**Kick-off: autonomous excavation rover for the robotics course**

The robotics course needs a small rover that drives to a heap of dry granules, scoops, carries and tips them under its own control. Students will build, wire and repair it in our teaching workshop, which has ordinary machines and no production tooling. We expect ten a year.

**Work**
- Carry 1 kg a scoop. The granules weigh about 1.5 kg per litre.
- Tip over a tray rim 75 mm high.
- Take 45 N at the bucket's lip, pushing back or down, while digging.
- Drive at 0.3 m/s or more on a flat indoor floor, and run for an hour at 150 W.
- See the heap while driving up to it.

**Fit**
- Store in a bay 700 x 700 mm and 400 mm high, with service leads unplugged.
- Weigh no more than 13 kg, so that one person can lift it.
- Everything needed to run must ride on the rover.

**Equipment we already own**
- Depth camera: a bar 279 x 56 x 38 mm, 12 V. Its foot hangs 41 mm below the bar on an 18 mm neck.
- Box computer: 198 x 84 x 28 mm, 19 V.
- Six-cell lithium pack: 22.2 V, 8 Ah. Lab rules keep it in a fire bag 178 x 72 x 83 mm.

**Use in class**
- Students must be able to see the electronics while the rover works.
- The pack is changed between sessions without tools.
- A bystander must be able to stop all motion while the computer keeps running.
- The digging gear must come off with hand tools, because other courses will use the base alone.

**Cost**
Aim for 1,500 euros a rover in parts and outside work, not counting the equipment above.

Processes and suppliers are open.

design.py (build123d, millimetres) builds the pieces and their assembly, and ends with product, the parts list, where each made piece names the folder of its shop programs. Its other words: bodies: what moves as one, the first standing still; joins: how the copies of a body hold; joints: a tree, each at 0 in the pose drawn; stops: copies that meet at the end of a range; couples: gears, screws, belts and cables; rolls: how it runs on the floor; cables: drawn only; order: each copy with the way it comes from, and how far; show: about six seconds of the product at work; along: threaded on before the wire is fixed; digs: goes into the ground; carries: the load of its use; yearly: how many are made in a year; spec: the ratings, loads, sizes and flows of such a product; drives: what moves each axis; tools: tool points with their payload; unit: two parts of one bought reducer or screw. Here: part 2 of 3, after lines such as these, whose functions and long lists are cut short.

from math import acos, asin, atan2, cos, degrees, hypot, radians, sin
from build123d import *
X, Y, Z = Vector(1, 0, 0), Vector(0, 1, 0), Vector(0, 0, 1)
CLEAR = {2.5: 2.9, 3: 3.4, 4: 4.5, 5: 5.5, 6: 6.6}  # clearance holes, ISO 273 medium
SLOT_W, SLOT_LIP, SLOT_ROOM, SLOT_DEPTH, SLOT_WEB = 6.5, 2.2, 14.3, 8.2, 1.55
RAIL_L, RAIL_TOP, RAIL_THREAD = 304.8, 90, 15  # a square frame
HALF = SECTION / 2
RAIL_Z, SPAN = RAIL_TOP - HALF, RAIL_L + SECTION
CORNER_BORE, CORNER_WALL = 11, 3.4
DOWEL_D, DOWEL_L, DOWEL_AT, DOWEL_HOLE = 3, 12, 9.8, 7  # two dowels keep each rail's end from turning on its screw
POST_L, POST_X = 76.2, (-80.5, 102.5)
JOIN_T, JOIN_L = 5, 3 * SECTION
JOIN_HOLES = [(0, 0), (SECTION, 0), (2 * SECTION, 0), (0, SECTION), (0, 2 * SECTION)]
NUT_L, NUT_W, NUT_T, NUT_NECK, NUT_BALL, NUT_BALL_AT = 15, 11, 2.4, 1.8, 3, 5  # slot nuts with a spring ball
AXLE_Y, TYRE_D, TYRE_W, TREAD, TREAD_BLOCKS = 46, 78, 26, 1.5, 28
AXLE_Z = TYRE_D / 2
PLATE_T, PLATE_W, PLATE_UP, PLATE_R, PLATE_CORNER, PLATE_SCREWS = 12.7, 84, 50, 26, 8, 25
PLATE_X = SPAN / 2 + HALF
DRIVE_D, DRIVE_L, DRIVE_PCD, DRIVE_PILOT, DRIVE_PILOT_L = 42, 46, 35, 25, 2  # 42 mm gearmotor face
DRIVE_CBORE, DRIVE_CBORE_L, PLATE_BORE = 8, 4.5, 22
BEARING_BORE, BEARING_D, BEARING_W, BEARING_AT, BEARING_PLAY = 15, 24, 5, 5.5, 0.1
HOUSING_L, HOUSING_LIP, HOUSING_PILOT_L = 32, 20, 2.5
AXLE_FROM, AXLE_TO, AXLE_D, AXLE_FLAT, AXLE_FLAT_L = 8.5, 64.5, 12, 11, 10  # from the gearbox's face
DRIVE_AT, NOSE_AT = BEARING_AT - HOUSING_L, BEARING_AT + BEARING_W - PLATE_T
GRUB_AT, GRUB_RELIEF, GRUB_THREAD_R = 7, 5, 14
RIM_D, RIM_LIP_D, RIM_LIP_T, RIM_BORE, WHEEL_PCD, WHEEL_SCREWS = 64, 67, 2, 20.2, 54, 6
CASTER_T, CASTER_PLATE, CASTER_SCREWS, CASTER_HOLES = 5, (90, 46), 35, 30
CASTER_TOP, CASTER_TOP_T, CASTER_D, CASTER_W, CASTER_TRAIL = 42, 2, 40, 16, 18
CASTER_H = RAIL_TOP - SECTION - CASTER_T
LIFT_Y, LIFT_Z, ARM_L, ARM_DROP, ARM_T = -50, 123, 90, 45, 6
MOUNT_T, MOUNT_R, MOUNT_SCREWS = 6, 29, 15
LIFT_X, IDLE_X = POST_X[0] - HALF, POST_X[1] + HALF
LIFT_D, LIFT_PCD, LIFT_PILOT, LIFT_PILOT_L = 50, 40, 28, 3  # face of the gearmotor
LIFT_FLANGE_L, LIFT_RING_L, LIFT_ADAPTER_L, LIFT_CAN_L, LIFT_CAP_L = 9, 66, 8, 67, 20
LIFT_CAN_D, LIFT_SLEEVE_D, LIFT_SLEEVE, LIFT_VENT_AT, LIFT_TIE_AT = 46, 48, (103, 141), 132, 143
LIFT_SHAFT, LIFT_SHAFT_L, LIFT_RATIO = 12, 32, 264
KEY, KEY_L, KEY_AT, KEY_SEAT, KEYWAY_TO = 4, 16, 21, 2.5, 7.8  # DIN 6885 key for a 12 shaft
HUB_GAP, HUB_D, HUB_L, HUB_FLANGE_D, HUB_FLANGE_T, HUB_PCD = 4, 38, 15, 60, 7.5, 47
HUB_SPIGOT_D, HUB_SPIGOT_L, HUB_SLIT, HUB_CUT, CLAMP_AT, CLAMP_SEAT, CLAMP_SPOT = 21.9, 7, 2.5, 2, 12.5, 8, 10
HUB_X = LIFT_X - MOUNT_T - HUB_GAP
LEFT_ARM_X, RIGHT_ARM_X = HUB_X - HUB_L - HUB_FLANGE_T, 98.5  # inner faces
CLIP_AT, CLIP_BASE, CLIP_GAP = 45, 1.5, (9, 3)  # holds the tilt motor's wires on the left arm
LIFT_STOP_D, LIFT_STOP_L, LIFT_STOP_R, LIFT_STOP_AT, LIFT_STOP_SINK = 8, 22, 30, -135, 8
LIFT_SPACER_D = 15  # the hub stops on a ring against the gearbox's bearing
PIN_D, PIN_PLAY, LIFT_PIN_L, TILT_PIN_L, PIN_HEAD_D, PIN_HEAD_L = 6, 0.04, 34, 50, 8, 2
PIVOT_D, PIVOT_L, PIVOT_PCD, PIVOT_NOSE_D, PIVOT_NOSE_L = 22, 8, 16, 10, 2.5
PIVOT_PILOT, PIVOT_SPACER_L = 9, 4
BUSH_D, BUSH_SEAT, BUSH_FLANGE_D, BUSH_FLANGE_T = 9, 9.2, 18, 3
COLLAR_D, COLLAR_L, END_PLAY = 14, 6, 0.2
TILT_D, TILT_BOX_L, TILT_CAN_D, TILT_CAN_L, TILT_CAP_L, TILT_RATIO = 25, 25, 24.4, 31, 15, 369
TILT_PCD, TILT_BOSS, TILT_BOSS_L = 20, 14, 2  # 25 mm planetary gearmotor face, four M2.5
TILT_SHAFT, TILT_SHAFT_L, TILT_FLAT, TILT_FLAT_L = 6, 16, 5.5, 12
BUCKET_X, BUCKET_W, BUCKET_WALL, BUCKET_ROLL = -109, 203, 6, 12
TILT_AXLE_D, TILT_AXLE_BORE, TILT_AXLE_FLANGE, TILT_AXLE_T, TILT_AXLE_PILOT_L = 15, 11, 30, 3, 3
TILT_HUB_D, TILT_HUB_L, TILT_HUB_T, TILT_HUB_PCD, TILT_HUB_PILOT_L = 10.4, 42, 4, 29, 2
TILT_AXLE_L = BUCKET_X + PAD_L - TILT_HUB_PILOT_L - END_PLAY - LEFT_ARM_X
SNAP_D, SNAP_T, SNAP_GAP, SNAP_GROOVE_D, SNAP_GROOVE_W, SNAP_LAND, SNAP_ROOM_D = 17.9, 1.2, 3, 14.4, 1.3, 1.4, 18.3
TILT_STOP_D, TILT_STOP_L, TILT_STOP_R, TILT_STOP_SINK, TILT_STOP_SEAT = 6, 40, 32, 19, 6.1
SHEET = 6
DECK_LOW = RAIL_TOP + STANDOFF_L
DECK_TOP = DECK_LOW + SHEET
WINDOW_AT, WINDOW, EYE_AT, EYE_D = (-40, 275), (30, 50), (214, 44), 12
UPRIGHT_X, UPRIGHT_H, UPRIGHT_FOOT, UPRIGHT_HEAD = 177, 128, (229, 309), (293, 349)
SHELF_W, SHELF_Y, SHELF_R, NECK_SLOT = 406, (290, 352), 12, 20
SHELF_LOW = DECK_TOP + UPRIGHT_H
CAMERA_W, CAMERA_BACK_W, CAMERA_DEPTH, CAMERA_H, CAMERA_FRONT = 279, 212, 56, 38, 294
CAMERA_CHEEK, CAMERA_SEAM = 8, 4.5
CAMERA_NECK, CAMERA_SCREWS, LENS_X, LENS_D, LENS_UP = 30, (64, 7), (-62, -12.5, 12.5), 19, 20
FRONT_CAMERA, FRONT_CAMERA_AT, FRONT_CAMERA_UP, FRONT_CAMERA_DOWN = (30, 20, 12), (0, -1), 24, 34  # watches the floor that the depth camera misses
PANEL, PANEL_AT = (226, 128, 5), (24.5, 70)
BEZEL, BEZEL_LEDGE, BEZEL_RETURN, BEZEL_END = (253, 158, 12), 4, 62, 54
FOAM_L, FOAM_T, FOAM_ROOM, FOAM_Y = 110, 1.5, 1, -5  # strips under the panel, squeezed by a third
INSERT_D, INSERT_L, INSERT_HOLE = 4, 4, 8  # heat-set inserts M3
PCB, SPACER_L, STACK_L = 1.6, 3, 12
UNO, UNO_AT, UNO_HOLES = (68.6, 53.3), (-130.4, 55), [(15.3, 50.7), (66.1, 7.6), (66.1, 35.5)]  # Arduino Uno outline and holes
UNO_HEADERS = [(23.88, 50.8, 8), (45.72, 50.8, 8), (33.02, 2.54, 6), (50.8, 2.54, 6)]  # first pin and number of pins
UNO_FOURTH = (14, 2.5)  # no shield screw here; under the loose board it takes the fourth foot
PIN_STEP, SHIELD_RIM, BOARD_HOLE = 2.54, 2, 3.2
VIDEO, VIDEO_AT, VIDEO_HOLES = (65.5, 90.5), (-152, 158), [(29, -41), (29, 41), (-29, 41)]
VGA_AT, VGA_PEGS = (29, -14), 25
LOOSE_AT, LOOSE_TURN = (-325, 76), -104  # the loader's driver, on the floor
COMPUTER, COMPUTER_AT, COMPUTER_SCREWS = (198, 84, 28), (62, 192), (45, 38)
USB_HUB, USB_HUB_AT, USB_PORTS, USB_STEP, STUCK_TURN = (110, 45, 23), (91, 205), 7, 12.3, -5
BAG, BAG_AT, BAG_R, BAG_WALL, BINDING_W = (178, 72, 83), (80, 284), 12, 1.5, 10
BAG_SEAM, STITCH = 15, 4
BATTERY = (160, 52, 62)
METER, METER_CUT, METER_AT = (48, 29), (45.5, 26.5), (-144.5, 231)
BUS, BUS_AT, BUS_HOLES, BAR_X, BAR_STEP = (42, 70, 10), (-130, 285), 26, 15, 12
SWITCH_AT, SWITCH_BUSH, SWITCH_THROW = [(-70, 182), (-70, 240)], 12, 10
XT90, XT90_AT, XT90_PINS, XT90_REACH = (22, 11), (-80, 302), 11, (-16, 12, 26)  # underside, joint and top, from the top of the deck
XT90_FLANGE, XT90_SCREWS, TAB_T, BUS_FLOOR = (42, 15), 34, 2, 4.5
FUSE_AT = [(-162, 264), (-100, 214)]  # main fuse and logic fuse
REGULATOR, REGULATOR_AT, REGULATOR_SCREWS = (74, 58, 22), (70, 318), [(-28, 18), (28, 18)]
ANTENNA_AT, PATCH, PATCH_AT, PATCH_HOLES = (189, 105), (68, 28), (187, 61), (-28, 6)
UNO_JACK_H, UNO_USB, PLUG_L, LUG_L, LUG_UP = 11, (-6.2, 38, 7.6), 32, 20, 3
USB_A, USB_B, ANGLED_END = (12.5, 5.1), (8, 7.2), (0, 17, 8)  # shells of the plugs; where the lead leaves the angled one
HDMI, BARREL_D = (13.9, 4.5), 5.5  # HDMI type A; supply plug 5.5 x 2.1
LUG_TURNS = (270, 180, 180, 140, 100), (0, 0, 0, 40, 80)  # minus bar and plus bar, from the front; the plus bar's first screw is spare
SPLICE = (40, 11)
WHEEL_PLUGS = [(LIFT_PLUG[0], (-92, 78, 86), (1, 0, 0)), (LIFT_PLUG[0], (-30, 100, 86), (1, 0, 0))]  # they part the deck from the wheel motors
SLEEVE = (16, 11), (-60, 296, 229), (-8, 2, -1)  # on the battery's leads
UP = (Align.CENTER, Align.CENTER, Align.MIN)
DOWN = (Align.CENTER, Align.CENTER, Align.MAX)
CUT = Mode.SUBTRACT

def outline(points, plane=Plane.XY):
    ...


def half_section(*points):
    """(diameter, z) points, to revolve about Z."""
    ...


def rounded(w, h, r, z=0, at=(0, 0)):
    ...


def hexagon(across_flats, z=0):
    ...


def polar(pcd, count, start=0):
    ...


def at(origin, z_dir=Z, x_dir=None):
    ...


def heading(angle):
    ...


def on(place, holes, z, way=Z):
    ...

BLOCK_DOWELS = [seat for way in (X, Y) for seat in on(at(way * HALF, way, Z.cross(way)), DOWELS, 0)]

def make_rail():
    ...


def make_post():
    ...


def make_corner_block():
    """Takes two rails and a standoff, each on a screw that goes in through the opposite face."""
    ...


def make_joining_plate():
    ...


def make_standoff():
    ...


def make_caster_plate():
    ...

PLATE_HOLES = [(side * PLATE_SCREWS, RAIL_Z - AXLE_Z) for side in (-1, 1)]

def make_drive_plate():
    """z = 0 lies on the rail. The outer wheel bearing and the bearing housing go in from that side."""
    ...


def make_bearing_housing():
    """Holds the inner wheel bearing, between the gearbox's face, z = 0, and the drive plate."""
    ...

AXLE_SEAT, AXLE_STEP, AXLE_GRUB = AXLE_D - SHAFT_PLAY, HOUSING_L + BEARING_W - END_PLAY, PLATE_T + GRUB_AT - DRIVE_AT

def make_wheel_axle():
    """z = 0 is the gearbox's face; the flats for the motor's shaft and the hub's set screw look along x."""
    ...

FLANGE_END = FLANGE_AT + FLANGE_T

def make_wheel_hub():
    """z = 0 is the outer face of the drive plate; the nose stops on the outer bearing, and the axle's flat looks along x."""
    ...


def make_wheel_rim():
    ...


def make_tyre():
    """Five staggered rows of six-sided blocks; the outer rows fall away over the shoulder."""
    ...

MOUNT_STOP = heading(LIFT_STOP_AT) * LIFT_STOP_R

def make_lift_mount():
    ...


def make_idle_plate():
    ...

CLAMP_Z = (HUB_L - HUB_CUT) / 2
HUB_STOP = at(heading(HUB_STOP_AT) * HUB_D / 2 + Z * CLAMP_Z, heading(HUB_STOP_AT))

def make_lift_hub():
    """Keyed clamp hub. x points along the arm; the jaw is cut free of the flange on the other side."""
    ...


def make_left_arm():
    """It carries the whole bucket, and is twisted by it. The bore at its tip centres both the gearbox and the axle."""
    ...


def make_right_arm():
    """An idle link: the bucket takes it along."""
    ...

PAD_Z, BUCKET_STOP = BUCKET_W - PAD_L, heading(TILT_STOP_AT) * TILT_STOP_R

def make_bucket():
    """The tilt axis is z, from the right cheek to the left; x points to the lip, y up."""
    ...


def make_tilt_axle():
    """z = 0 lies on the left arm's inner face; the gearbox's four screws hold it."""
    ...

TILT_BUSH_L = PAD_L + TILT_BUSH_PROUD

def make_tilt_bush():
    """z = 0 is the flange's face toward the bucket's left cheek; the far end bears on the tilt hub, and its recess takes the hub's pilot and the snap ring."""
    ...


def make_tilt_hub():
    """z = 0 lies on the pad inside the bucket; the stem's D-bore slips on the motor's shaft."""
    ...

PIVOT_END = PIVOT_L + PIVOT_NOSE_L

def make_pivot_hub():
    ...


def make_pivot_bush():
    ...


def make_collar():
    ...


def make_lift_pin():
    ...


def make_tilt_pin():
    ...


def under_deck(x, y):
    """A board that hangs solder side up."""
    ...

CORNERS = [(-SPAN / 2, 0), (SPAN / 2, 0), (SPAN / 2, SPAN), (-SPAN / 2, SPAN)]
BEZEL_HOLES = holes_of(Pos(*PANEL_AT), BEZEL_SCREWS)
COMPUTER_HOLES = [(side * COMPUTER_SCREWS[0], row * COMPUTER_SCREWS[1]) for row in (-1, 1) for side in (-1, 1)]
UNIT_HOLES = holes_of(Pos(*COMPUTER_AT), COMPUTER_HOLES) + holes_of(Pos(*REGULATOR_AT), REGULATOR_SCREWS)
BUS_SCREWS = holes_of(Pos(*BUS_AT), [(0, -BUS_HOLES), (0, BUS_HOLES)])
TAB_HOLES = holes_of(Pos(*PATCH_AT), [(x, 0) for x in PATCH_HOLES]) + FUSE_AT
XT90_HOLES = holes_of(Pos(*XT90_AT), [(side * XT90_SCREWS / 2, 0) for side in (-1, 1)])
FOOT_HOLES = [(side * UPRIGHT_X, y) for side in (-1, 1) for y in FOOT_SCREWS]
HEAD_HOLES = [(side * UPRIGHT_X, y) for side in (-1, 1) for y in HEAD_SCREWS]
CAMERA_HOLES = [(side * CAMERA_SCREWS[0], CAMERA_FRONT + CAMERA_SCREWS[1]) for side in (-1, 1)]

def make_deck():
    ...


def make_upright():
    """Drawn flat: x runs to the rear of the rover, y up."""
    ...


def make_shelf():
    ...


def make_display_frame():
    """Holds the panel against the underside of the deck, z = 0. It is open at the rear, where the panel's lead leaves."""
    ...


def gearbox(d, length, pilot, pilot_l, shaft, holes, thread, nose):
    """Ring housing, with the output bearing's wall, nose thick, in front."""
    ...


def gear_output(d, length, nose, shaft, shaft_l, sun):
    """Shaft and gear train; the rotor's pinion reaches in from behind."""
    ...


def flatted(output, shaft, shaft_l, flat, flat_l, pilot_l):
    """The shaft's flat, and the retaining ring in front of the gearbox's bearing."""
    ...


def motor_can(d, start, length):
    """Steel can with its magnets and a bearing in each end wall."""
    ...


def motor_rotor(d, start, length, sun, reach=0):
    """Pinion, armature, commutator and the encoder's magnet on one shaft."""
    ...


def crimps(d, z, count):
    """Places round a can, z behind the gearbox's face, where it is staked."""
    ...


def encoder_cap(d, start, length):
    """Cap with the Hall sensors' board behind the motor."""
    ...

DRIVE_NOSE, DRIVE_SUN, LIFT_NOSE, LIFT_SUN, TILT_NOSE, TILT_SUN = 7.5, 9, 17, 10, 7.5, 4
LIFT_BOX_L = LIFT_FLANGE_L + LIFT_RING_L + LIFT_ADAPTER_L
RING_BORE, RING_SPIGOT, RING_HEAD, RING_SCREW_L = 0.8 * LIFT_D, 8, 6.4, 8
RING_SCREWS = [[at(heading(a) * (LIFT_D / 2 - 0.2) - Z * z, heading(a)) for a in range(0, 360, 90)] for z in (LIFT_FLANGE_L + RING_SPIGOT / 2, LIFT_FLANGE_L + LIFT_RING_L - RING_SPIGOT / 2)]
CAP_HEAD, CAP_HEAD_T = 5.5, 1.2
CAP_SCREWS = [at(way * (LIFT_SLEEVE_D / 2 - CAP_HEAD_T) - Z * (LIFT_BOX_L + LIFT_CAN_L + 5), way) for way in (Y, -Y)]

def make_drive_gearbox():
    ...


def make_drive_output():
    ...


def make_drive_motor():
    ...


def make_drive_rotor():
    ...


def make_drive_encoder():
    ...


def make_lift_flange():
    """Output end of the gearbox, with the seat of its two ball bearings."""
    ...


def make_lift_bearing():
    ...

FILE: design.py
def make_lift_ring():
    with BuildPart() as ring:
        with Locations(-Z * LIFT_FLANGE_L):
            Cylinder(LIFT_D / 2, LIFT_RING_L, align=DOWN)
            Cylinder(RING_BORE / 2, LIFT_RING_L, align=DOWN, mode=CUT)
        with Locations(*RING_SCREWS[0], *RING_SCREWS[1]):
            CounterSinkHole(CLEAR[3] / 2, RING_HEAD / 2, RING_SCREW_L, 90)
    return ring.part


def make_lift_ring_screw():
    with BuildPart() as screw:
        revolve(half_section((0, -RING_SCREW_L), (3, -RING_SCREW_L), (3, (3 - RING_HEAD) / 2), (RING_HEAD, 0), (0, 0)), Axis.Z)
        Box(3.4, 0.8, 1.2, align=DOWN, mode=CUT)
        Box(0.8, 3.4, 1.2, align=DOWN, mode=CUT)
    return screw.part


def make_lift_adapter():
    a = -LIFT_FLANGE_L - LIFT_RING_L
    with BuildPart() as adapter:
        revolve(half_section((LIFT_SUN + 6, a + RING_SPIGOT), (RING_BORE, a + RING_SPIGOT), (RING_BORE, a), (LIFT_D, a),
                             (LIFT_D, 1.5 - LIFT_BOX_L), (LIFT_D - 3, -LIFT_BOX_L), (LIFT_SUN + 6, -LIFT_BOX_L)), Axis.Z)
        with Locations(*RING_SCREWS[1]):
            Cylinder(1.5, RING_SCREW_L + 2, align=DOWN, mode=CUT)
    return adapter.part


def make_lift_output():
    with BuildPart() as output:
        add(gear_output(LIFT_D, LIFT_BOX_L - LIFT_ADAPTER_L - RING_SPIGOT, LIFT_NOSE, LIFT_SHAFT, LIFT_SHAFT_L, LIFT_SUN))
        with BuildSketch(Plane((LIFT_SHAFT / 2 - KEY_SEAT, 0, KEY_AT), Z, X)):
            SlotOverall(KEY_L, KEY)
        extrude(amount=KEY, mode=CUT)
    return output.part


def make_key():
    with BuildPart() as key:
        with BuildSketch(Plane((0, 0, 0), Z, X)):
            SlotOverall(KEY_L - 0.1, KEY - 0.02)
        extrude(amount=KEY)
    return key.part


def make_lift_motor():
    with BuildPart() as can:
        add(motor_can(LIFT_CAN_D, LIFT_BOX_L, LIFT_CAN_L))
        with BuildSketch(*[Plane((side * LIFT_CAN_D / 2, 0, -LIFT_VENT_AT), Y, X * side) for side in (1, -1)]):
            SlotOverall(16, 9)
        extrude(amount=-5, mode=CUT)
        with Locations(*crimps(LIFT_CAN_D, LIFT_BOX_L + 8, 4), *crimps(LIFT_CAN_D, LIFT_BOX_L + LIFT_CAN_L - 0.75, 4)):
            Box(1.5, 6, 1, align=DOWN, mode=CUT)
    return can.part


def make_lift_sleeve():
    """Flux sleeve, open over the front vent."""
    with BuildPart() as sleeve:
        with Locations(-Z * LIFT_SLEEVE[0]):
            Cylinder(LIFT_SLEEVE_D / 2, LIFT_SLEEVE[1] - LIFT_SLEEVE[0], align=DOWN)
            Cylinder(LIFT_CAN_D / 2, LIFT_SLEEVE[1] - LIFT_SLEEVE[0], align=DOWN, mode=CUT)
        Box(LIFT_D, 20, 2 * LIFT_SLEEVE[1], align=(Align.MIN, Align.CENTER, Align.MAX), mode=CUT)
    return sleeve.part


def make_lift_rotor():
    return motor_rotor(LIFT_CAN_D, LIFT_BOX_L, LIFT_CAN_L, LIFT_SUN, LIFT_ADAPTER_L + RING_SPIGOT)


def make_lift_encoder():
    with BuildPart() as cap:
        add(encoder_cap(LIFT_SLEEVE_D, LIFT_BOX_L + LIFT_CAN_L, LIFT_CAP_L))
        with Locations(*CAP_SCREWS):
            Cylinder(CAP_HEAD / 2, 2 * CAP_HEAD_T, align=UP, mode=CUT)
    return cap.part


def make_lift_cap_screw():
    with BuildPart() as screw:
        Cylinder(CAP_HEAD / 2, CAP_HEAD_T, align=UP)
        with Locations(Z * CAP_HEAD_T):
            Box(3, 0.7, 0.8, align=DOWN, mode=CUT)
            Box(0.7, 3, 0.8, align=DOWN, mode=CUT)
    return screw.part


def make_cable_tie():
    with BuildPart() as tie:
        Cylinder(LIFT_CAN_D / 2 + 1.5, 4.8, align=DOWN)
        with Locations(at(heading(135) * (LIFT_CAN_D / 2) - Z * 2.4, heading(135), Z)):
            Box(8, 7, 6, align=UP)
        Hole(LIFT_CAN_D / 2)
    return tie.part


def make_cable_clip():
    """The wires pass along x."""
    with BuildPart() as clip:
        extrude(rounded(12, 12, 1.5), CLIP_BASE)
        Box(5, CLIP_GAP[0] + 2, CLIP_BASE + CLIP_GAP[1] + 1, align=UP)
        with Locations(Z * CLIP_BASE):
            Box(5, *CLIP_GAP, align=UP, mode=CUT)
    return clip.part


def make_tilt_gearbox():
    return gearbox(TILT_D, TILT_BOX_L, TILT_BOSS, TILT_BOSS_L, TILT_SHAFT, polar(TILT_PCD, 4, 45), 2.5, TILT_NOSE)


def make_tilt_output():
    return flatted(gear_output(TILT_D, TILT_BOX_L, TILT_NOSE, TILT_SHAFT, TILT_SHAFT_L, TILT_SUN), TILT_SHAFT, TILT_SHAFT_L, TILT_FLAT, TILT_FLAT_L, TILT_BOSS_L)


def make_tilt_motor():
    with BuildPart() as can:
        add(motor_can(TILT_CAN_D, TILT_BOX_L, TILT_CAN_L))
        with Locations(*crimps(TILT_CAN_D, TILT_BOX_L + TILT_CAN_L - 0.75, 6)):
            Box(1.5, 3, 0.8, align=DOWN, mode=CUT)
    return can.part


def make_tilt_rotor():
    return motor_rotor(TILT_CAN_D, TILT_BOX_L, TILT_CAN_L, TILT_SUN)


def make_tilt_encoder():
    return encoder_cap(TILT_D, TILT_BOX_L + TILT_CAN_L, TILT_CAP_L)


# ---------------------------------------------------------------- other bought units
def make_caster_top():
    with BuildPart() as top:
        extrude(rounded(CASTER_TOP, CASTER_TOP, 4), -CASTER_TOP_T)
        revolve(half_section((0, -2), (28, -2), (28, -5), (8, -5), (8, -11.2), (14, -11.2), (14, -13), (0, -13)), Axis.Z)
        with GridLocations(CASTER_HOLES, CASTER_HOLES, 2, 2):
            Hole(CLEAR[4] / 2)
    return top.part


def make_caster_fork():
    axle, gap = CASTER_D / 2 - CASTER_H, CASTER_W / 2 + 0.5
    with BuildPart() as fork:
        revolve(half_section((8.1, -5.1), (32, -5.1), (32, -11.1), (8.1, -11.1)), Axis.Z)
        for x in (-gap - 2, gap):
            extrude(outline([(-11, -11.1), (11, -11.1), (CASTER_TRAIL + 7, axle), (CASTER_TRAIL + 4, axle - 6), (CASTER_TRAIL - 5, axle - 6)], Plane.YZ.offset(x)), 2, dir=X)
        with Locations(at((0, CASTER_TRAIL, axle), X)):
            Cylinder(3, 2 * gap + 4)
    return fork.part


def make_caster_wheel():
    with BuildPart() as wheel:
        Cylinder(CASTER_D / 2, CASTER_W)
        fillet(wheel.edges().filter_by(GeomType.CIRCLE), 4)
        Hole(3.05)
    return wheel.part


LENSES = [at((x, 1.5, LENS_UP), -Y) for x in LENS_X]


def make_camera_bar():
    """The front face is y = 0, the underside z = 0."""
    with BuildPart() as bar:
        with BuildSketch():
            add(outline([(-CAMERA_W / 2, 0), (CAMERA_W / 2, 0), (CAMERA_W / 2, CAMERA_CHEEK), (CAMERA_BACK_W / 2, CAMERA_DEPTH), (-CAMERA_BACK_W / 2, CAMERA_DEPTH), (-CAMERA_W / 2, CAMERA_CHEEK)]))
        extrude(amount=CAMERA_H)
        fillet(bar.edges(), 3)
        with BuildSketch(Plane.XZ.offset(-CAMERA_SEAM)):
            with Locations((0, CAMERA_H / 2)):
                Rectangle(CAMERA_W + 2, CAMERA_H + 2)
                RectangleRounded(CAMERA_W - 1, CAMERA_H - 1, 2.5, mode=CUT)
        extrude(amount=0.5, mode=CUT)
        flank = Vector(CAMERA_DEPTH - CAMERA_CHEEK, (CAMERA_W - CAMERA_BACK_W) / 2)
        with Locations(*[at((side * (CAMERA_W + CAMERA_BACK_W) / 4, (CAMERA_CHEEK + CAMERA_DEPTH) / 2, CAMERA_H / 2), (side * flank.X, flank.Y, 0), Z) for side in (-1, 1)]):
            with GridLocations(4.5, 0, 6, 1):
                Box(2, 42, 4, mode=CUT)  # vents
        with Locations(*LENSES):
            Cylinder(LENS_D / 2, 3, align=UP, mode=CUT)
        with Locations(at(((LENS_X[0] + LENS_X[1]) / 2, 1, LENS_UP), -Y)):
            Cylinder(1.5, 2, align=UP, mode=CUT)  # status lamp
        with Locations(*[(x, y - CAMERA_FRONT) for x, y in CAMERA_HOLES]):
            Cylinder(1.5, 8, align=UP, mode=CUT)
    return bar.part


def make_camera_lens():
    with BuildPart() as lens:
        revolve(half_section((0, 0), (LENS_D - 0.2, 0), (LENS_D - 0.2, 1.4), (9, 1.4), (7, 0.7), (0, 1.2)), Axis.Z)
    return lens.part


def make_camera_foot():
    with BuildPart() as foot:
        loft([rounded(w, h, r, z, (0, 6)) for w, h, r, z in ((66, 56, 14, -41), (82, 68, 16, -30), (86, 72, 16, -21), (76, 62, 14, -9))])
        Cylinder(NECK_SLOT / 2 - 1, 12, align=DOWN)
    return foot.part


def make_front_camera():
    """z = 0 lies on the deck; the lens looks forward and down."""
    down = radians(FRONT_CAMERA_DOWN)
    with BuildPart() as camera:
        extrude(rounded(FRONT_CAMERA[0], 12, 2), 2)
        Cylinder(3, FRONT_CAMERA_UP, align=UP)
        with Locations(at(Z * FRONT_CAMERA_UP, -Y * cos(down) - Z * sin(down), X)):
            Box(*FRONT_CAMERA)
            Cylinder(5, FRONT_CAMERA[2] / 2 + 3, align=UP)
    return camera.part


def make_display():
    with BuildPart() as panel:
        Box(*PANEL, align=DOWN)
        Box(PANEL[0] - 14, PANEL[1] - 10, 0.3, align=DOWN, mode=CUT)
    return panel.part


def make_foam_strip():
    with BuildPart() as strip:
        Box(BEZEL_LEDGE, FOAM_L, FOAM_T, align=UP)
    return strip.part


def computer_socket(way, u, z=-20):
    return at(Vector(way.X * COMPUTER[0], way.Y * COMPUTER[1]) / 2 + Z.cross(way) * u + Z * z, way, Z.cross(way))


USB_SOCKETS = [computer_socket(way, u) for way, u in ((-Y, -46), (-Y, -86), (Y, 75), (X, 0))]  # camera, loader's Arduino, hub, tether
HDMI_SOCKET, SUPPLY_SOCKET = computer_socket(-Y, -66), computer_socket(Y, COMPUTER_AT[0] - REGULATOR_AT[0], -9)


def make_computer():
    w, h, t = COMPUTER
    with BuildPart() as computer:
        extrude(rounded(w, h, 6), -t)
        with Locations(-Z * t):
            with GridLocations(8, 0, 21, 1):
                Box(3, h - 20, 3, align=UP, mode=CUT)  # air inlet
        with Locations(computer_socket(Y, 35, -t / 2)):
            with GridLocations(5, 0, 9, 1):
                Box(3, t - 12, 3, align=DOWN, mode=CUT)  # the fan's outlet
        for sockets, (shell_w, shell_h) in ((USB_SOCKETS, USB_A), ([HDMI_SOCKET], HDMI)):
            with Locations(*sockets):
                Box(shell_w + 0.1, shell_h + 0.1, 9, align=DOWN, mode=CUT)
        with Locations(SUPPLY_SOCKET):
            Cylinder(BARREL_D / 2 + 0.05, 9, align=DOWN, mode=CUT)
        with Locations(*COMPUTER_HOLES):
            Cylinder(1.5, 8, align=DOWN, mode=CUT)
    return computer.part


def make_regulator():
    w, h, t = REGULATOR
    with BuildPart() as regulator:
        extrude(rounded(w, h, 3), -t)
        with Locations(-Z * t):
            with GridLocations(0, 7, 1, 7):
                Box(w, 3.5, 6, align=UP, mode=CUT)
        with Locations(*REGULATOR_SCREWS):
            Cylinder(1.5, 8, align=DOWN, mode=CUT)
    return regulator.part


PORTS = [(USB_STEP * (k - 2.5), 0, USB_HUB[2]) for k in range(USB_PORTS)]
INLETS = [at((-USB_HUB[0] / 2, y, 11), -X, Y) for y in (-10, 10)]


def make_usb_hub():
    w, h, t = USB_HUB
    with BuildPart() as hub:
        extrude(rounded(w, h, 7), t)
        chamfer(hub.edges().group_by(Axis.Z)[-1], 1)
        with BuildSketch(Plane.XY.offset(t)):
            RectangleRounded(w - 4, h - 4, 5)
            RectangleRounded(w - 5, h - 5, 4.5, mode=CUT)
        extrude(amount=-0.8, mode=CUT)  # seam round the lid
        with Locations(*PORTS):
            Box(5.2, 12.6, 9, align=DOWN, mode=CUT)  # USB type A
        with Locations(*[(x + 1.2, y, z - 1) for x, y, z in PORTS[:-2]]):
            Box(1.8, 11, 8, align=DOWN)
        with Locations(INLETS[0]):
            Box(12.6, 5.2, 9, align=DOWN, mode=CUT)
        with Locations(INLETS[1]):
            Cylinder(BARREL_D / 2 + 0.05, 9, align=DOWN, mode=CUT)
    return hub.part


def ribbed_tail():
    """The bend relief of a moulded plug."""
    with BuildPart() as tail:
        revolve(half_section((0, 22), (7.5, 22), (5.5, PLUG_L), (0, PLUG_L)), Axis.Z)
        for z in range(24, PLUG_L, 2):
            revolve(half_section((4.8, z - 0.8), (8, z - 0.8), (8, z), (4.8, z)), Axis.Z, mode=CUT)
    return tail.part


def moulded_plug(w, h):
    """The shell, w x h, points down from z = 0."""
    with BuildPart() as plug:
        Box(w, h, 9, align=DOWN)
        extrude(rounded(w + 3.5, h + 3, 2.5), 22)
        add(ribbed_tail())
    return plug.part


def make_barrel_plug():
    with BuildPart() as plug:
        revolve(half_section((0, -9), (BARREL_D, -9), (BARREL_D, 0), (10, 0), (10, 20), (7.5, 22), (0, 22)), Axis.Z)
        add(ribbed_tail())
    return plug.part


def make_angled_plug():
    """USB type B; the shell points down from z = 0, and the lead leaves along y."""
    with BuildPart() as plug:
        Box(*USB_B, 9, align=DOWN)
        extrude(rounded(11.5, 16, 2.5, at=(0, 2.5)), 12)
        with Locations(at(ANGLED_END, Y)):
            Cylinder(3.5, 8, align=DOWN)
    return plug.part


def bag_section(grow, x):
    with BuildSketch(Plane.YZ.offset(x)) as sketch:
        with Locations((0, BAG[2] / 2)):
            RectangleRounded(BAG[1] + 2 * grow, BAG[2] + 2 * grow, BAG_R + grow)
    return sketch.sketch


def make_battery_bag():
    """Open at the left, where its end flap stands out."""
    end, rear = -BAG[0] / 2, BAG[1] / 2
    with BuildPart() as bag:
        extrude(bag_section(0, end), BAG[0])
        extrude(bag_section(-BAG_WALL, end), BAG[0] - BAG_WALL, mode=CUT)
        extrude(outline([(end, BAG_R), (end, BAG[2] - 14), (end - 36, BAG[2] + 2), (end - 55, 26), (end - 20, 3)], Plane.XZ.offset(-rear)), BAG_WALL, dir=-Y)
        inside_hem = [(end - 6, BAG_R + 4), (end - 6, BAG[2] - 18), (end - 32, BAG[2] - 6), (end - 48, 29), (end - 19, 10)]
        extrude(outline(inside_hem, Plane.XZ.offset(BAG_WALL - rear)), 0.7, dir=Y, mode=CUT)
        with Locations(at((0, -rear, BAG_SEAM), -Y, X)):
            Box(BAG[0] - 2 * BINDING_W, 5, 0.8, align=UP)  # hem of the front flap, and its stitches
            with GridLocations(STITCH, 0, (BAG[0] - 2 * BINDING_W) // STITCH, 1):
                Box(STITCH - 1.5, 0.8, 1.3, align=UP)
    return bag.part


def make_bag_binding():
    with BuildPart() as binding:
        extrude(bag_section(1.2, -BINDING_W / 2), BINDING_W)
        extrude(bag_section(0, -BINDING_W / 2), BINDING_W, mode=CUT)
        with Locations((0, 0, 2)):
            Box(BINDING_W, 2 * BAG[1], 10, align=DOWN, mode=CUT)
        with Locations((0, BAG[1] / 2 + 5, BAG[2] / 2)):
            Box(BINDING_W, 10, BAG[2] - 2 * BAG_R, mode=CUT)
    return binding.part


def make_battery():
    with BuildPart() as battery:
        Box(*BATTERY, align=UP)
        fillet(battery.edges(), 4)
    return battery.part


def make_battery_socket():
    with BuildPart() as socket:
        extrude(rounded(*XT90_FLANGE, 5), TAB_T)
        with GridLocations(XT90_SCREWS, 0, 2, 1):
            Hole(CLEAR[3] / 2)
        extrude(rounded(*XT90, 2, XT90_REACH[1]), XT90_REACH[0] - XT90_REACH[1])
        extrude(rounded(XT90[0] - 3, XT90[1] - 3, 1, XT90_REACH[1]), -9, mode=CUT)
    return socket.part


def make_battery_plug():
    with BuildPart() as plug:
        extrude(rounded(*XT90, 2, XT90_REACH[1]), XT90_REACH[2] - XT90_REACH[1])
        extrude(rounded(XT90[0] - 2.95, XT90[1] - 2.95, 1, XT90_REACH[1]), -8)
    return plug.part


def make_voltmeter():
    with BuildPart() as meter:
        extrude(rounded(*METER, 1.5), 2)
        extrude(rounded(METER_CUT[0] - 0.3, METER_CUT[1] - 0.3, 1), -20)
        with Locations(Z * 2):
            Box(38, 19, 1, align=DOWN, mode=CUT)
        for side in (-1, 1):  # spring catches, ramped to take up the sheet's tolerance
            x = side * (METER_CUT[0] / 2 - 0.15)
            extrude(outline([(x, 0.2 - SHEET), (x + side * 0.75, -SHEET - 0.9), (x, -SHEET - 6)], Plane.XZ), 4, both=True)
    return meter.part


def make_meter_window():
    with BuildPart() as window:
        Box(37.8, 18.8, 0.8, align=UP)
    return window.part


BAR_SCREWS, BAR_PEGS = [BAR_STEP * k for k in range(-2, 3)], (-1.5 * BAR_STEP, 1.5 * BAR_STEP)


def make_bus_base():
    w, h, t = BUS
    with BuildPart() as base:
        extrude(rounded(w, h, 2), t)
        extrude(rounded(17, h, 2, t), 6)
        with Locations((0, -BUS_HOLES, t + 6), (0, BUS_HOLES, t + 6)):
            CounterBoreHole(CLEAR[3] / 2, 5, t + 6 - BUS_FLOOR)
        with Locations(*[(side * BAR_X, y, t) for side in (-1, 1) for y in BAR_PEGS]):
            Cylinder(2, 7, align=DOWN, mode=CUT)
        with Locations(*[(side * BAR_X, y, t) for side in (-1, 1) for y in BAR_SCREWS]):
            Cylinder(2.5, 3, align=DOWN, mode=CUT)
    return base.part


def make_bus_bar():
    with BuildPart() as bar:
        Box(11, BUS[1] - 6, 3, align=UP)
        with Locations(*[(0, y) for y in BAR_SCREWS]):
            Hole(2)
        with Locations(*[(0, y) for y in BAR_PEGS]):
            Cylinder(2.03, 6, align=DOWN)
    return bar.part


def make_ring_terminal():
    """The barrel points along x."""
    with BuildPart() as terminal:
        Cylinder(4, 0.8, align=UP)
        Box(9, 4, 0.8, align=(Align.MIN, Align.CENTER, Align.MIN))
        with Locations(at((LUG_L, 0, LUG_UP), X)):
            Cylinder(2.9, 12, align=DOWN)
        Hole(2.15)
    return terminal.part


def make_fuse_holder():
    with BuildPart() as holder:
        extrude(rounded(12, 14, 3), -TAB_T)
        extrude(rounded(14, 36, 3, at=(0, 24)), -26)
        Hole(CLEAR[3] / 2)
    return holder.part


def make_window_trim():
    w, h = WINDOW
    with BuildPart() as trim:
        extrude(rounded(w + 3, h + 3, 6.5), 1)
        extrude(rounded(w - 0.1, h - 0.1, 5), -SHEET - 1)
        extrude(rounded(w - 2, h - 2, 4), SHEET + 1, both=True, mode=CUT)
    return trim.part


def make_switch_body():
    """z = 0 lies under the deck; the lever's pin is in the top of the bush."""
    with BuildPart() as body:
        extrude(rounded(18, 28, 1.5), -20)
        Cylinder(SWITCH_BUSH / 2, 12, align=UP)
        with Locations(Z * 12):
            Cylinder(4.05, 9, align=DOWN, mode=CUT)
        with Locations(at(Z * 10, X)):
            Cylinder(1, 10)
        with Locations((0, -9, -20), (0, 9, -20)):
            Box(6.3, 0.8, 8, align=DOWN)
    return body.part


def make_switch_lever():
    with BuildPart() as lever:
        Sphere(3.9)
        revolve(half_section((0, 0), (3.6, 0), (5.6, 17), (4.4, 19), (0, 19.6)), Axis.Z)
        with Locations(at((0, 0, 0), X)):
            Hole(1.05)
    return lever.part


def panel_nut(d, across_flats, height):
    with BuildPart() as nut:
        extrude(hexagon(across_flats), height)
        Hole(d / 2)
    return nut.part


def make_antenna():
    """RP-SMA bulkhead and elbow; z = 0 lies under the deck."""
    with BuildPart() as antenna:
        revolve(half_section((0, 10), (6.35, 10), (6.35, 0), (10, 0), (10, -17), (7, -20), (0, -20)), Axis.Z)
        with Locations(at(-Z * 14, X + Z * 0.03)):
            Cone(4.5, 3, 74, align=UP)
    return antenna.part


def make_patch_antenna():
    with BuildPart() as patch:
        Box(*PATCH, PCB, align=DOWN)
        Box(PATCH[0] - 8, 9, 0.2, align=DOWN, mode=CUT)
        with Locations(*[(x, 0) for x in PATCH_HOLES]):
            Cylinder(3.5, PCB, align=DOWN)
            Hole(BOARD_HOLE / 2)
    return patch.part


def make_uno():
    with BuildPart() as uno:
        extrude(rounded(*UNO, 1, at=(UNO[0] / 2, UNO[1] / 2)), PCB)
        for x, y, pins in UNO_HEADERS:
            with Locations((x + (pins - 1) * PIN_STEP / 2, y, PCB)):
                Box(pins * PIN_STEP, PIN_STEP, 8.3, align=UP)
                Box(pins * PIN_STEP - 1, 1.2, 8.3, align=UP, mode=CUT)
        for x, y, size in ((1.8, 38, (16, 12, UNO_JACK_H)), (4.4, 7.6, (14, 9, UNO_JACK_H)), (46.4, 16.4, (35, 9, 6)), (19, 26, (11, 4.5, 3.5))):  # USB, supply jack, processor, crystal
            with Locations((x, y, PCB)):
                Box(*size, align=UP)
        with Locations(at(UNO_USB, -X, Y)):
            Box(USB_B[0] + 0.1, USB_B[1] + 0.1, 9, align=DOWN, mode=CUT)  # USB type B
        with Locations(*UNO_HOLES, UNO_FOURTH):
            Hole(BOARD_HOLE / 2)
    return uno.part


def make_video_board():
    with BuildPart() as board:
        extrude(rounded(*VIDEO, 1), PCB)
        for x, y, size in ((0, 0, (20, 14, 3)), (28, 14, (11, 15, 6)), (-29, 12, (6, 30, 2.5)), (-10, -30, (12, 12, 7))):  # scaler, HDMI, panel lead, coil
            with Locations((x, y, PCB)):
                Box(*size, align=UP)
        with GridLocations(2 * VIDEO_HOLES[1][0], 2 * VIDEO_HOLES[1][1], 2, 2):
            Hole(BOARD_HOLE / 2)
        with Locations(*[(VGA_AT[0], VGA_AT[1] + side * VGA_PEGS / 2) for side in (-1, 1)]):
            Hole(1.5)
    return board.part


def make_vga_socket():
    """DE-15; it stands on z = 0 and looks along x."""
    with BuildPart() as socket:
        with Locations(X * 3):
            Box(14, 31, 12, align=UP)
        with BuildSketch(Plane((10, 0, 6), Y, X)) as shell:
            Trapezoid(18, 8.5, 80)
            fillet(shell.vertices(), 2)
        extrude(amount=12)
        with GridLocations(0, VGA_PEGS, 1, 2):
            Cylinder(1.53, PCB, align=DOWN)
    return socket.part


def inline_plug(length, w, h, wire):
    """A mated plug and socket; the wires run through along z."""
    with BuildPart() as plug:
        extrude(rounded(w, h, h / 6), length / 2)
        extrude(rounded(w - 1.5, h - 1, h / 8), -length / 2)
        with Locations((0, h / 2 - 0.5, 0)):
            Box(w / 4, 2, length / 3, align=(Align.CENTER, Align.MIN, Align.CENTER))  # latch and key
        Box(w - 4, wire + 0.4, length, mode=CUT)
    return plug.part


def make_splice():
    """Shrunk over a crimp that joins one wire to two."""
    length, d = SPLICE
    with BuildPart() as splice:
        revolve(half_section((d - 4, -length / 2), (d - 2, -length / 2), (d, 6 - length / 2), (d, length / 2 - 6), (d - 2, length / 2), (d - 4, length / 2)), Axis.Z)
    return splice.part


def make_battery_sleeve():
    length, d = SLEEVE[0]
    with BuildPart() as sleeve:
        Cylinder(d / 2, length)
        Hole(d / 2 - 1.5)
    return sleeve.part


# ---------------------------------------------------------------- standard parts
def socket_screw(d, length, head, key):
    with BuildPart() as screw:
        revolve(half_section((0, -length), (0.8 * d, -length), (d, 0.1 * d - length), (d, 0), (head, 0), (head, 0.9 * d), (head - 0.2 * d, d), (0, d)), Axis.Z)
        extrude(hexagon(key, d), -0.55 * d, mode=CUT)
    return screw.part


def domed_screw(d, length, head, high, rim, key):
    with BuildPart() as screw:
        with BuildSketch(Plane.XZ):
            with BuildLine():
                Polyline((0.22 * head, high), (0, high), (0, -length), (0.4 * d, -length), (d / 2, 0.1 * d - length), (d / 2, 0), (head / 2, 0), (head / 2, rim))
                RadiusArc((0.22 * head, high), (head / 2, rim), 0.6 * head)
            make_face()
        revolve(axis=Axis.Z)
        if key:
            extrude(hexagon(key, high), -0.6 * high, mode=CUT)
        else:
            with Locations(Z * high):
                Box(d, 0.7, 1.4, align=DOWN, mode=CUT)
                Box(0.7, d, 1.4, align=DOWN, mode=CUT)
    return screw.part


def button_screw(d, length):
    head, key = {3: (5.7, 2), 4: (7.6, 2.5), 5: (9.5, 3), 6: (10.5, 4)}[d]
    return domed_screw(d, length, head, 0.55 * d, 0.08 * d, key)


def cap_screw(d, length):
    return socket_screw(d, length, *{2.5: (4.5, 2), 3: (5.5, 2.5), 4: (7, 3), 5: (8.5, 4)}[d])


def pan_screw(d, length):
    return domed_screw(d, length, *{3: (5.6, 2.4, 1.1), 4: (8, 3.1, 1.4)}[d], None)


def set_screw(d, length):
    with BuildPart() as screw:
        revolve(half_section((0, -length), (0.76 * d, -length), (d, 0.12 * d - length), (d, 0), (0, 0)), Axis.Z)
        extrude(hexagon(d / 2), -0.5 * d, mode=CUT)
    return screw.part


def dowel(d, length):
    with BuildPart() as pin:
        Cylinder(d / 2, length, align=UP)
        chamfer(pin.edges().filter_by(GeomType.CIRCLE), d / 10)
    return pin.part


def ring(bore, d, height):
    with BuildPart() as part:
        Cylinder(d / 2, height, align=UP)
        Hole(bore / 2)
    return part.part


def make_snap_ring():
    with BuildPart() as snap:
        add(ring(SNAP_GROOVE_D, SNAP_D, SNAP_T))
        Box(SNAP_D, SNAP_GAP, SNAP_T, align=(Align.MIN, Align.CENTER, Align.MIN), mode=CUT)
    return snap.part


def make_lock_nut():
    with BuildPart() as nut:
        extrude(hexagon(5.5), 2.4)
        Cylinder(2.6, 4, align=UP)
        Hole(1.5)
    return nut.part


def make_insert():
    with BuildPart() as insert:
        Cylinder(INSERT_D / 2, INSERT_L, align=DOWN)
        Hole(1.5)
    return insert.part


def make_slot_nut():
    """z = 0 bears under the lips of the slot, which runs along x; the ball presses on the slot's floor, so that the nut stays where it is put."""
    ball = SLOT_DEPTH - SLOT_LIP - NUT_BALL / 2
    with BuildPart() as nut:
        Box(NUT_L, NUT_W, NUT_T, align=DOWN)
        Box(NUT_L, SLOT_W - 0.4, NUT_NECK, align=UP)
        with Locations((NUT_BALL_AT, 0, -ball)):
            Cylinder(NUT_BALL / 2 + 0.5, ball, align=UP)
            Sphere(NUT_BALL / 2)
        Hole(2.5)
    return nut.part


# ---------------------------------------------------------------- places
def axis_of(place):
    return list(place.z_axis.direction)


def flipped(z=0):
    return at(Z * z, -Z, X)


ORIGIN = Location()
CORNER_PLACES = [Pos(x, y, RAIL_Z) * Rot(0, 0, 90 * k) for k, (x, y) in enumerate(CORNERS)]
RAILS = [at((0, 0, RAIL_Z), X, Y), at((-SPAN / 2, SPAN / 2, RAIL_Z), Y, X), at((SPAN / 2, SPAN / 2, RAIL_Z), Y, X), at((0, SPAN, RAIL_Z), X, Y)]
CORNER_SCREWS = [corner * at(way * (HALF - CORNER_WALL), -way) for way in (X, Y, Z) for corner in CORNER_PLACES]

CORNER_DOWELS = [corner * seat * Pos(-Z * DOWEL_L / 2) for corner in CORNER_PLACES for seat in BLOCK_DOWELS]
JOINS = [at((POST_X[0], HALF + JOIN_T, RAIL_Z), -Y, X), at((POST_X[1], HALF, RAIL_Z), Y, -X)]
JOIN_SEATS = [at((x + side * u, HALF, RAIL_Z + v), Y, Z if v else X) for x, side in zip(POST_X, (1, -1)) for u, v in JOIN_HOLES]
CASTER = Pos(0, SPAN, CASTER_H)
CASTER_SEATS = [at((x, SPAN, RAIL_Z - HALF), -Z, X) for x in (-CASTER_SCREWS, CASTER_SCREWS)]
CASTER_BOLTS = [(x, y) for x in (-CASTER_HOLES / 2, CASTER_HOLES / 2) for y in (-CASTER_HOLES / 2, CASTER_HOLES / 2)]
PLATES = [at((side * PLATE_X, AXLE_Y, AXLE_Z), X * side, Y * side) for side in (-1, 1)]
PLATE_SEATS = [seat for plate in PLATES for seat in on(plate, PLATE_HOLES, 0)]
DRIVES = [plate * Pos(Z * DRIVE_AT) for plate in PLATES]
BEARINGS = [drive * Pos(Z * z) for z in (HOUSING_L, AXLE_FROM) for drive in DRIVES]
SHAFT_TURNS = [Rot(0, 0, 0), Rot(0, 0, 90)]  # one set screw of each hub looks forward, one up
HUBS = [plate * Pos(Z * PLATE_T) * turn for plate, turn in zip(PLATES, SHAFT_TURNS)]
RIMS = [hub * Pos(Z * FLANGE_END) for hub in HUBS]
WHEEL_GRUBS = [hub * at(way * (reach + 10) + Z * GRUB_AT, way) for hub in HUBS for way, reach in ((X, AXLE_FLAT - AXLE_D / 2), (Y, AXLE_SEAT / 2))]

ARM_WAY = Vector(0, -cos(radians(ARM_DROP)), -sin(radians(ARM_DROP)))
LIP_WAY = Vector(0, -cos(radians(BUCKET_ROLL)), sin(radians(BUCKET_ROLL)))
LIFT_AXIS = Vector(0, LIFT_Y, LIFT_Z)
TILT_AXIS = LIFT_AXIS + ARM_WAY * ARM_L
MOUNT = at(LIFT_AXIS + X * LIFT_X, -X, -Y)
IDLE = at(LIFT_AXIS + X * (IDLE_X + MOUNT_T), -X, -Y)
MOUNT_SEATS = [at((x, 0, LIFT_Z + z), way, Z) for x, way in ((LIFT_X, -X), (IDLE_X, X)) for z in (-MOUNT_SCREWS, MOUNT_SCREWS)]
LIFT_SHAFT_PLACE, LIFT_HUB, LEFT_ARM, RIGHT_ARM = (at(LIFT_AXIS + X * x, -X, ARM_WAY) for x in (LIFT_X, HUB_X, LEFT_ARM_X, RIGHT_ARM_X + ARM_T))
LIFT_STOPS = [MOUNT * Pos(MOUNT_STOP), LIFT_HUB * HUB_STOP * Pos(-Z * LIFT_STOP_SINK)]
ARM_SEATS = on(LEFT_ARM, polar(HUB_PCD, 4), ARM_T)
CLIP = LEFT_ARM * Pos(CLIP_AT, 0, ARM_T)
TILT = at(TILT_AXIS + X * (LEFT_ARM_X - ARM_T), X, ARM_WAY)
BUCKET = at(TILT_AXIS + X * (BUCKET_X + BUCKET_W), -X, LIP_WAY)
TILT_HUB = BUCKET * Pos(Z * PAD_Z)
PIVOT_HUBS = [RIGHT_ARM * flipped() * Rot(0, 0, -90), BUCKET * Pos(Z * BUCKET_WALL)]
BUSHES = [IDLE, RIGHT_ARM * Pos(ARM_L, 0)]
COLLARS = [bush * flipped(-BUSH_FLANGE_T - END_PLAY) * Rot(0, 0, -90) for bush in BUSHES]
PIN_R = (PIN_D - PIN_PLAY) / 2
PIVOT_GRUBS = [hub * at(heading(45) * (PIN_R + 4) + Z * PIVOT_L / 2, heading(45)) for hub in PIVOT_HUBS] + [collar * at(X * (PIN_R + 4) + Z * COLLAR_L / 2, X) for collar in COLLARS]
PIVOT_SCREWS = on(PIVOT_HUBS[0], polar(PIVOT_PCD, 4), -ARM_T, -Z) + on(PIVOT_HUBS[1], polar(PIVOT_PCD, 4), -BUCKET_WALL, -Z)
SLOT_NUTS = [seat * Pos(-Z * SLOT_LIP) for seat in JOIN_SEATS + CASTER_SEATS + PLATE_SEATS + MOUNT_SEATS]

CAMERA = Pos(0, CAMERA_FRONT, SHELF_LOW + SHEET)
FRONT_CAMERA_PLACE = Pos(*FRONT_CAMERA_AT, DECK_TOP)
LOOSE = Pos(*LOOSE_AT, 2.4) * Rot(0, 0, LOOSE_TURN)
UNOS = [under_deck(*UNO_AT), LOOSE]
SHIELDS = [uno * Pos(Z * (PCB + STACK_L)) for uno in UNOS]
HUB_PLACE = Pos(*USB_HUB_AT, DECK_TOP) * Rot(0, 0, STUCK_TURN)
BAG_PLACE = Pos(*BAG_AT, DECK_TOP) * Rot(0, 0, STUCK_TURN)
COMPUTER_PLACE = Pos(*COMPUTER_AT, DECK_LOW)
USB_PLUGS = [HUB_PLACE * at(PORTS[-1], Z, Y), HUB_PLACE * INLETS[0], *[COMPUTER_PLACE * socket for socket in USB_SOCKETS], HUB_PLACE * at(PORTS[-2], Z, Y)]
BARREL_PLUGS, HDMI_PLUG = [HUB_PLACE * INLETS[1], COMPUTER_PLACE * SUPPLY_SOCKET], COMPUTER_PLACE * HDMI_SOCKET
FUSES = [Pos(x, y, DECK_LOW) for x, y in FUSE_AT]
BARS = [Pos(BUS_AT[0] + side * BAR_X, BUS_AT[1], DECK_TOP + BUS[2]) for side in (-1, 1)]
LUGS = [bar * Pos(0, y, 3) * Rot(0, 0, turn) for bar, turns in zip(BARS, LUG_TURNS) for y, turn in zip(BAR_SCREWS, turns)]
SWITCHES = [Pos(x, y, DECK_LOW) for x, y in SWITCH_AT]
ANGLED_PLUG, UNO_PLUG = (uno * at(UNO_USB, -X, -Y) for uno in UNOS)


def hanging(middle, way):
    """Along way, with x level."""
    return at(middle, way, Z.cross(Vector(way)))


def copies(name, *numbers):
    return [f"{name}-{n}" for n in numbers]


def some(name, last, first=1):
    return copies(name, *range(first, last + 1))


if __name__ == "__main__":
    rail, post, corner_block, joining_plate, standoff = make_rail(), make_post(), make_corner_block(), make_joining_plate(), make_standoff()
    drive_plate, wheel_hub, wheel_rim, tyre, slot_nut = make_drive_plate(), make_wheel_hub(), make_wheel_rim(), make_tyre(), make_slot_nut()
    drive_gearbox, drive_output, drive_motor, drive_rotor, drive_encoder = make_drive_gearbox(), make_drive_output(), make_drive_motor(), make_drive_rotor(), make_drive_encoder()
    pivot_hub, pivot_bush, collar, upright, ring_screw, lift_bearing = make_pivot_hub(), make_pivot_bush(), make_collar(), make_upright(), make_lift_ring_screw(), make_lift_bearing()
    uno, lens, plug_a, binding, bus_bar, lug = make_uno(), make_camera_lens(), moulded_plug(*USB_A), make_bag_binding(), make_bus_bar(), make_ring_terminal()
    switch_body, switch_lever, switch_nut = make_switch_body(), make_switch_lever(), panel_nut(SWITCH_BUSH, 14, 2.5)
    foam, barrel_plug, fuse_holder, lock_nut, m3x14 = make_foam_strip(), make_barrel_plug(), make_fuse_holder(), make_lock_nut(), button_screw(3, 14)
    bearing_outer, bearing_inner = ring(18, BEARING_D, BEARING_W), ring(BEARING_BORE, 17.9, BEARING_W)
    m6x16, m6x20, m5x10, m5x12, m5x20, m4x6, m4x35 = (button_screw(*size) for size in ((6, 16), (6, 20), (5, 10), (5, 12), (5, 20), (4, 6), (4, 35)))
    m3x8, m3x12, m3x16, m4x40, m4x14, m2_5x14 = button_screw(3, 8), button_screw(3, 12), cap_screw(3, 16), cap_screw(4, 40), cap_screw(4, 14), cap_screw(2.5, 14)
    bearing_housing, wheel_axle, cap_head, wheel_plug = make_bearing_housing(), make_wheel_axle(), make_lift_cap_screw(), inline_plug(*WHEEL_PLUGS[0][0])
    corner_dowel, lift_stop = dowel(DOWEL_D, DOWEL_L), dowel(LIFT_STOP_D, LIFT_STOP_L)
    nylon_long, nylon_short, bar_screw, grub3, grub4 = pan_screw(3, 16), pan_screw(3, 6), pan_screw(4, 4), set_screw(3, 4), set_screw(4, 10)
    washer4, washer6, spacer, insert, nut3, pillar = ring(4.3, 9, 0.8), ring(6.4, 12, 1.6), ring(3.2, 6, SPACER_L), make_insert(), panel_nut(3, 5.5, 2.4), panel_nut(3, 5, STACK_L)

    assembly = Compound(children=[
        *[place * rail for place in RAILS],  # Rail
        *[place * corner_block for place in CORNER_PLACES],  # Corner block
        *[place * m6x16 for place in CORNER_SCREWS],  # Corner screw
        *[place * corner_dowel for place in CORNER_DOWELS],  # Corner dowel
        *[Pos(x, 0, RAIL_TOP) * post for x in POST_X],  # Post
        *[place * joining_plate for place in JOINS],  # Joining plate
        *[place * slot_nut for place in SLOT_NUTS],  # Slot nut
        *[seat * Pos(Z * JOIN_T) * m5x10 for seat in JOIN_SEATS + CASTER_SEATS],  # Plate screw
        *[Pos(x, y, RAIL_TOP) * standoff for x, y in CORNERS],  # Standoff
        CASTER * make_caster_plate(),  # Caster plate-1
        CASTER * make_caster_top(),  # Caster top-1
        CASTER * make_caster_fork(),  # Caster fork-1
        at((0, SPAN + CASTER_TRAIL, CASTER_D / 2), X) * make_caster_wheel(),  # Caster wheel-1
        *[place * m4x6 for place in on(CASTER, CASTER_BOLTS, -CASTER_TOP_T, -Z)],  # Caster screw
        *[place * drive_plate for place in PLATES],  # Drive plate
        *[seat * Pos(Z * PLATE_T) * m5x20 for seat in PLATE_SEATS],  # Drive plate screw
        *[place * bearing_housing for place in DRIVES],  # Bearing housing
        *[place * drive_gearbox for place in DRIVES],  # Drive gearbox
        *[place * turn * drive_output for place, turn in zip(DRIVES, SHAFT_TURNS)],  # Drive output
        *[place * drive_motor for place in DRIVES],  # Drive motor
        *[place * drive_rotor for place in DRIVES],  # Drive rotor
        *[place * drive_encoder for place in DRIVES],  # Drive encoder
        *[place * m4x40 for plate in PLATES for place in on(plate, polar(DRIVE_PCD, 4, 45), PLATE_T - DRIVE_CBORE_L)],  # Drive motor screw
        *[place * bearing_outer for place in BEARINGS],  # Wheel bearing outer
        *[place * bearing_inner for place in BEARINGS],  # Wheel bearing inner
        *[place * turn * wheel_axle for place, turn in zip(DRIVES, SHAFT_TURNS)],  # Wheel axle
        *[place * wheel_hub for place in HUBS],  # Wheel hub
        *[place * grub4 for place in WHEEL_GRUBS],  # Wheel set screw
        *[place * wheel_rim for place in RIMS],  # Wheel rim
        *[place * tyre for place in RIMS],  # Tyre
        *[place * m4x35 for rim in RIMS for place in on(rim, polar(WHEEL_PCD, WHEEL_SCREWS, 15), TYRE_W + RIM_LIP_T)],  # Wheel screw
        MOUNT * make_lift_mount(),  # Lift mount-1
        IDLE * make_idle_plate(),  # Idle plate-1
        *[seat * Pos(Z * MOUNT_T) * m5x12 for seat in MOUNT_SEATS + on(MOUNT, polar(LIFT_PCD, 4, 45), 0)],  # Mount screw
        MOUNT * make_lift_flange(),  # Lift flange-1
        *[MOUNT * Pos(Z * z) * lift_bearing for z in (LIFT_PILOT_L - 5, -LIFT_NOSE)],  # Lift bearing
        MOUNT * make_lift_ring(),  # Lift ring-1
        *[MOUNT * place * ring_screw for row in RING_SCREWS for place in row],  # Lift ring screw
        MOUNT * make_lift_adapter(),  # Lift adapter-1
        MOUNT * make_lift_motor(),  # Lift motor-1
        MOUNT * make_lift_sleeve(),  # Lift sleeve-1
        MOUNT * make_lift_rotor(),  # Lift rotor-1
        MOUNT * make_lift_encoder(),  # Lift encoder-1
        *[MOUNT * place * cap_head for place in CAP_SCREWS],  # Lift cap screw
        MOUNT * Pos(-Z * LIFT_TIE_AT) * make_cable_tie(),  # Cable tie-1
        LIFT_SHAFT_PLACE * make_lift_output(),  # Lift output-1
        LIFT_SHAFT_PLACE * Pos(LIFT_SHAFT / 2 - KEY_SEAT, 0, KEY_AT) * make_key(),  # Key-1
        MOUNT * Pos(Z * LIFT_PILOT_L) * ring(LIFT_SHAFT + 0.1, LIFT_SPACER_D, MOUNT_T + HUB_GAP - LIFT_PILOT_L),  # Lift spacer-1
        LIFT_HUB * make_lift_hub(),  # Lift hub-1
        *[place * lift_stop for place in LIFT_STOPS],  # Lift stop pin
        LIFT_HUB * at((-CLAMP_AT, CLAMP_SEAT, CLAMP_Z), Y) * cap_screw(5, 20),  # Clamp screw-1
        LEFT_ARM * make_left_arm(),  # Left arm-1
        *[seat * washer4 for seat in ARM_SEATS],  # Arm washer
        *[seat * Pos(Z * 0.8) * m4x14 for seat in ARM_SEATS],  # Arm screw
        CLIP * make_cable_clip(),  # Cable clip-1
        RIGHT_ARM * make_right_arm(),  # Right arm-1
        TILT * make_tilt_gearbox(),  # Tilt gearbox-1
        at(TILT.position, X, LIP_WAY) * make_tilt_output(),  # Tilt output-1
        TILT * make_tilt_motor(),  # Tilt motor-1
        TILT * make_tilt_rotor(),  # Tilt rotor-1
        TILT * make_tilt_encoder(),  # Tilt encoder-1
        TILT * Pos(Z * ARM_T) * make_tilt_axle(),  # Tilt axle-1
        TILT * Pos(Z * (ARM_T + TILT_AXLE_L - SNAP_LAND - SNAP_T)) * make_snap_ring(),  # Snap ring-1
        *[place * m2_5x14 for place in on(TILT, polar(TILT_PCD, 4, 45), ARM_T + TILT_AXLE_T)],  # Tilt motor screw
        TILT_HUB * flipped(TILT_BUSH_L) * make_tilt_bush(),  # Tilt bush-1
        TILT_HUB * make_tilt_hub(),  # Tilt hub-1
        *[place * m3x8 for place in on(TILT_HUB, polar(TILT_HUB_PCD, 4, 45), -TILT_HUB_T, -Z)],  # Tilt screw
        BUCKET * Pos(BUCKET_STOP + Z * (BUCKET_W - TILT_STOP_SINK)) * dowel(TILT_STOP_D, TILT_STOP_L),  # Tilt stop pin-1
        BUCKET * make_bucket(),  # Bucket-1
        *[place * pivot_hub for place in PIVOT_HUBS],  # Pivot hub
        *[place * m3x12 for place in PIVOT_SCREWS],  # Pivot screw
        *[place * pivot_bush for place in BUSHES],  # Pivot bush
        at(LIFT_AXIS + X * RIGHT_ARM_X, X) * make_lift_pin(),  # Lift pin-1
        BUCKET * flipped(BUCKET_WALL + PIVOT_END) * make_tilt_pin(),  # Tilt pin-1
        BUCKET * flipped() * ring(PIN_D + 0.2, PIVOT_NOSE_D, PIVOT_SPACER_L),  # Pivot spacer-1
        *[place * collar for place in COLLARS],  # Collar
        *[place * grub3 for place in PIVOT_GRUBS],  # Pivot set screw
        Pos(Z * DECK_LOW) * make_deck(),  # Deck-1
        *[place * washer6 for place in on(ORIGIN, CORNERS, DECK_TOP)],  # Deck washer
        *[place * m6x20 for place in on(ORIGIN, CORNERS, DECK_TOP + 1.6)],  # Deck screw
        *[at((side * UPRIGHT_X - SHEET / 2, 0, DECK_TOP), X, Y) * upright for side in (-1, 1)],  # Upright
        Pos(Z * SHELF_LOW) * make_shelf(),  # Shelf-1
        *[place * m3x16 for place in on(ORIGIN, FOOT_HOLES, DECK_LOW, -Z) + on(ORIGIN, HEAD_HOLES, SHELF_LOW + SHEET) + on(ORIGIN, BUS_SCREWS, DECK_TOP + BUS_FLOOR)],  # Bridge screw
        CAMERA * make_camera_bar(),  # Camera bar-1
        *[CAMERA * place * lens for place in LENSES],  # Camera lens
        CAMERA * Pos(Y * CAMERA_NECK) * make_camera_foot(),  # Camera foot-1
        FRONT_CAMERA_PLACE * make_front_camera(),  # Front camera-1
        Pos(*PANEL_AT, DECK_LOW) * make_display(),  # Display-1
        *[Pos(*PANEL_AT, DECK_LOW) * Pos(side * (PANEL[0] - BEZEL_LEDGE) / 2, FOAM_Y, -PANEL[2] - FOAM_ROOM) * foam for side in (-1, 1)],  # Foam strip
        Pos(*PANEL_AT, DECK_LOW) * make_display_frame(),  # Display frame-1
        *[place * insert for place in on(ORIGIN, BEZEL_HOLES, DECK_LOW) + on(TILT_HUB, polar(TILT_HUB_PCD, 4, 45), 0, -Z)],  # Insert
        *[place * m3x12 for place in on(ORIGIN, BEZEL_HOLES + UNIT_HOLES, DECK_TOP) + on(ORIGIN, CAMERA_HOLES, SHELF_LOW, -Z)],  # Unit screw
        *[place * m3x14 for place in on(ORIGIN, TAB_HOLES, DECK_TOP) + on(ORIGIN, XT90_HOLES, DECK_TOP + TAB_T)],  # Tab screw
        *[place * lock_nut for place in on(ORIGIN, TAB_HOLES[:2], DECK_LOW - PCB, -Z) + on(ORIGIN, FUSE_AT, DECK_LOW - TAB_T, -Z) + on(ORIGIN, XT90_HOLES + BUS_SCREWS, DECK_LOW, -Z)],  # Nut
        COMPUTER_PLACE * make_computer(),  # Computer-1
        Pos(*REGULATOR_AT, DECK_LOW) * make_regulator(),  # Regulator-1
        *[place * uno for place in UNOS],  # Arduino
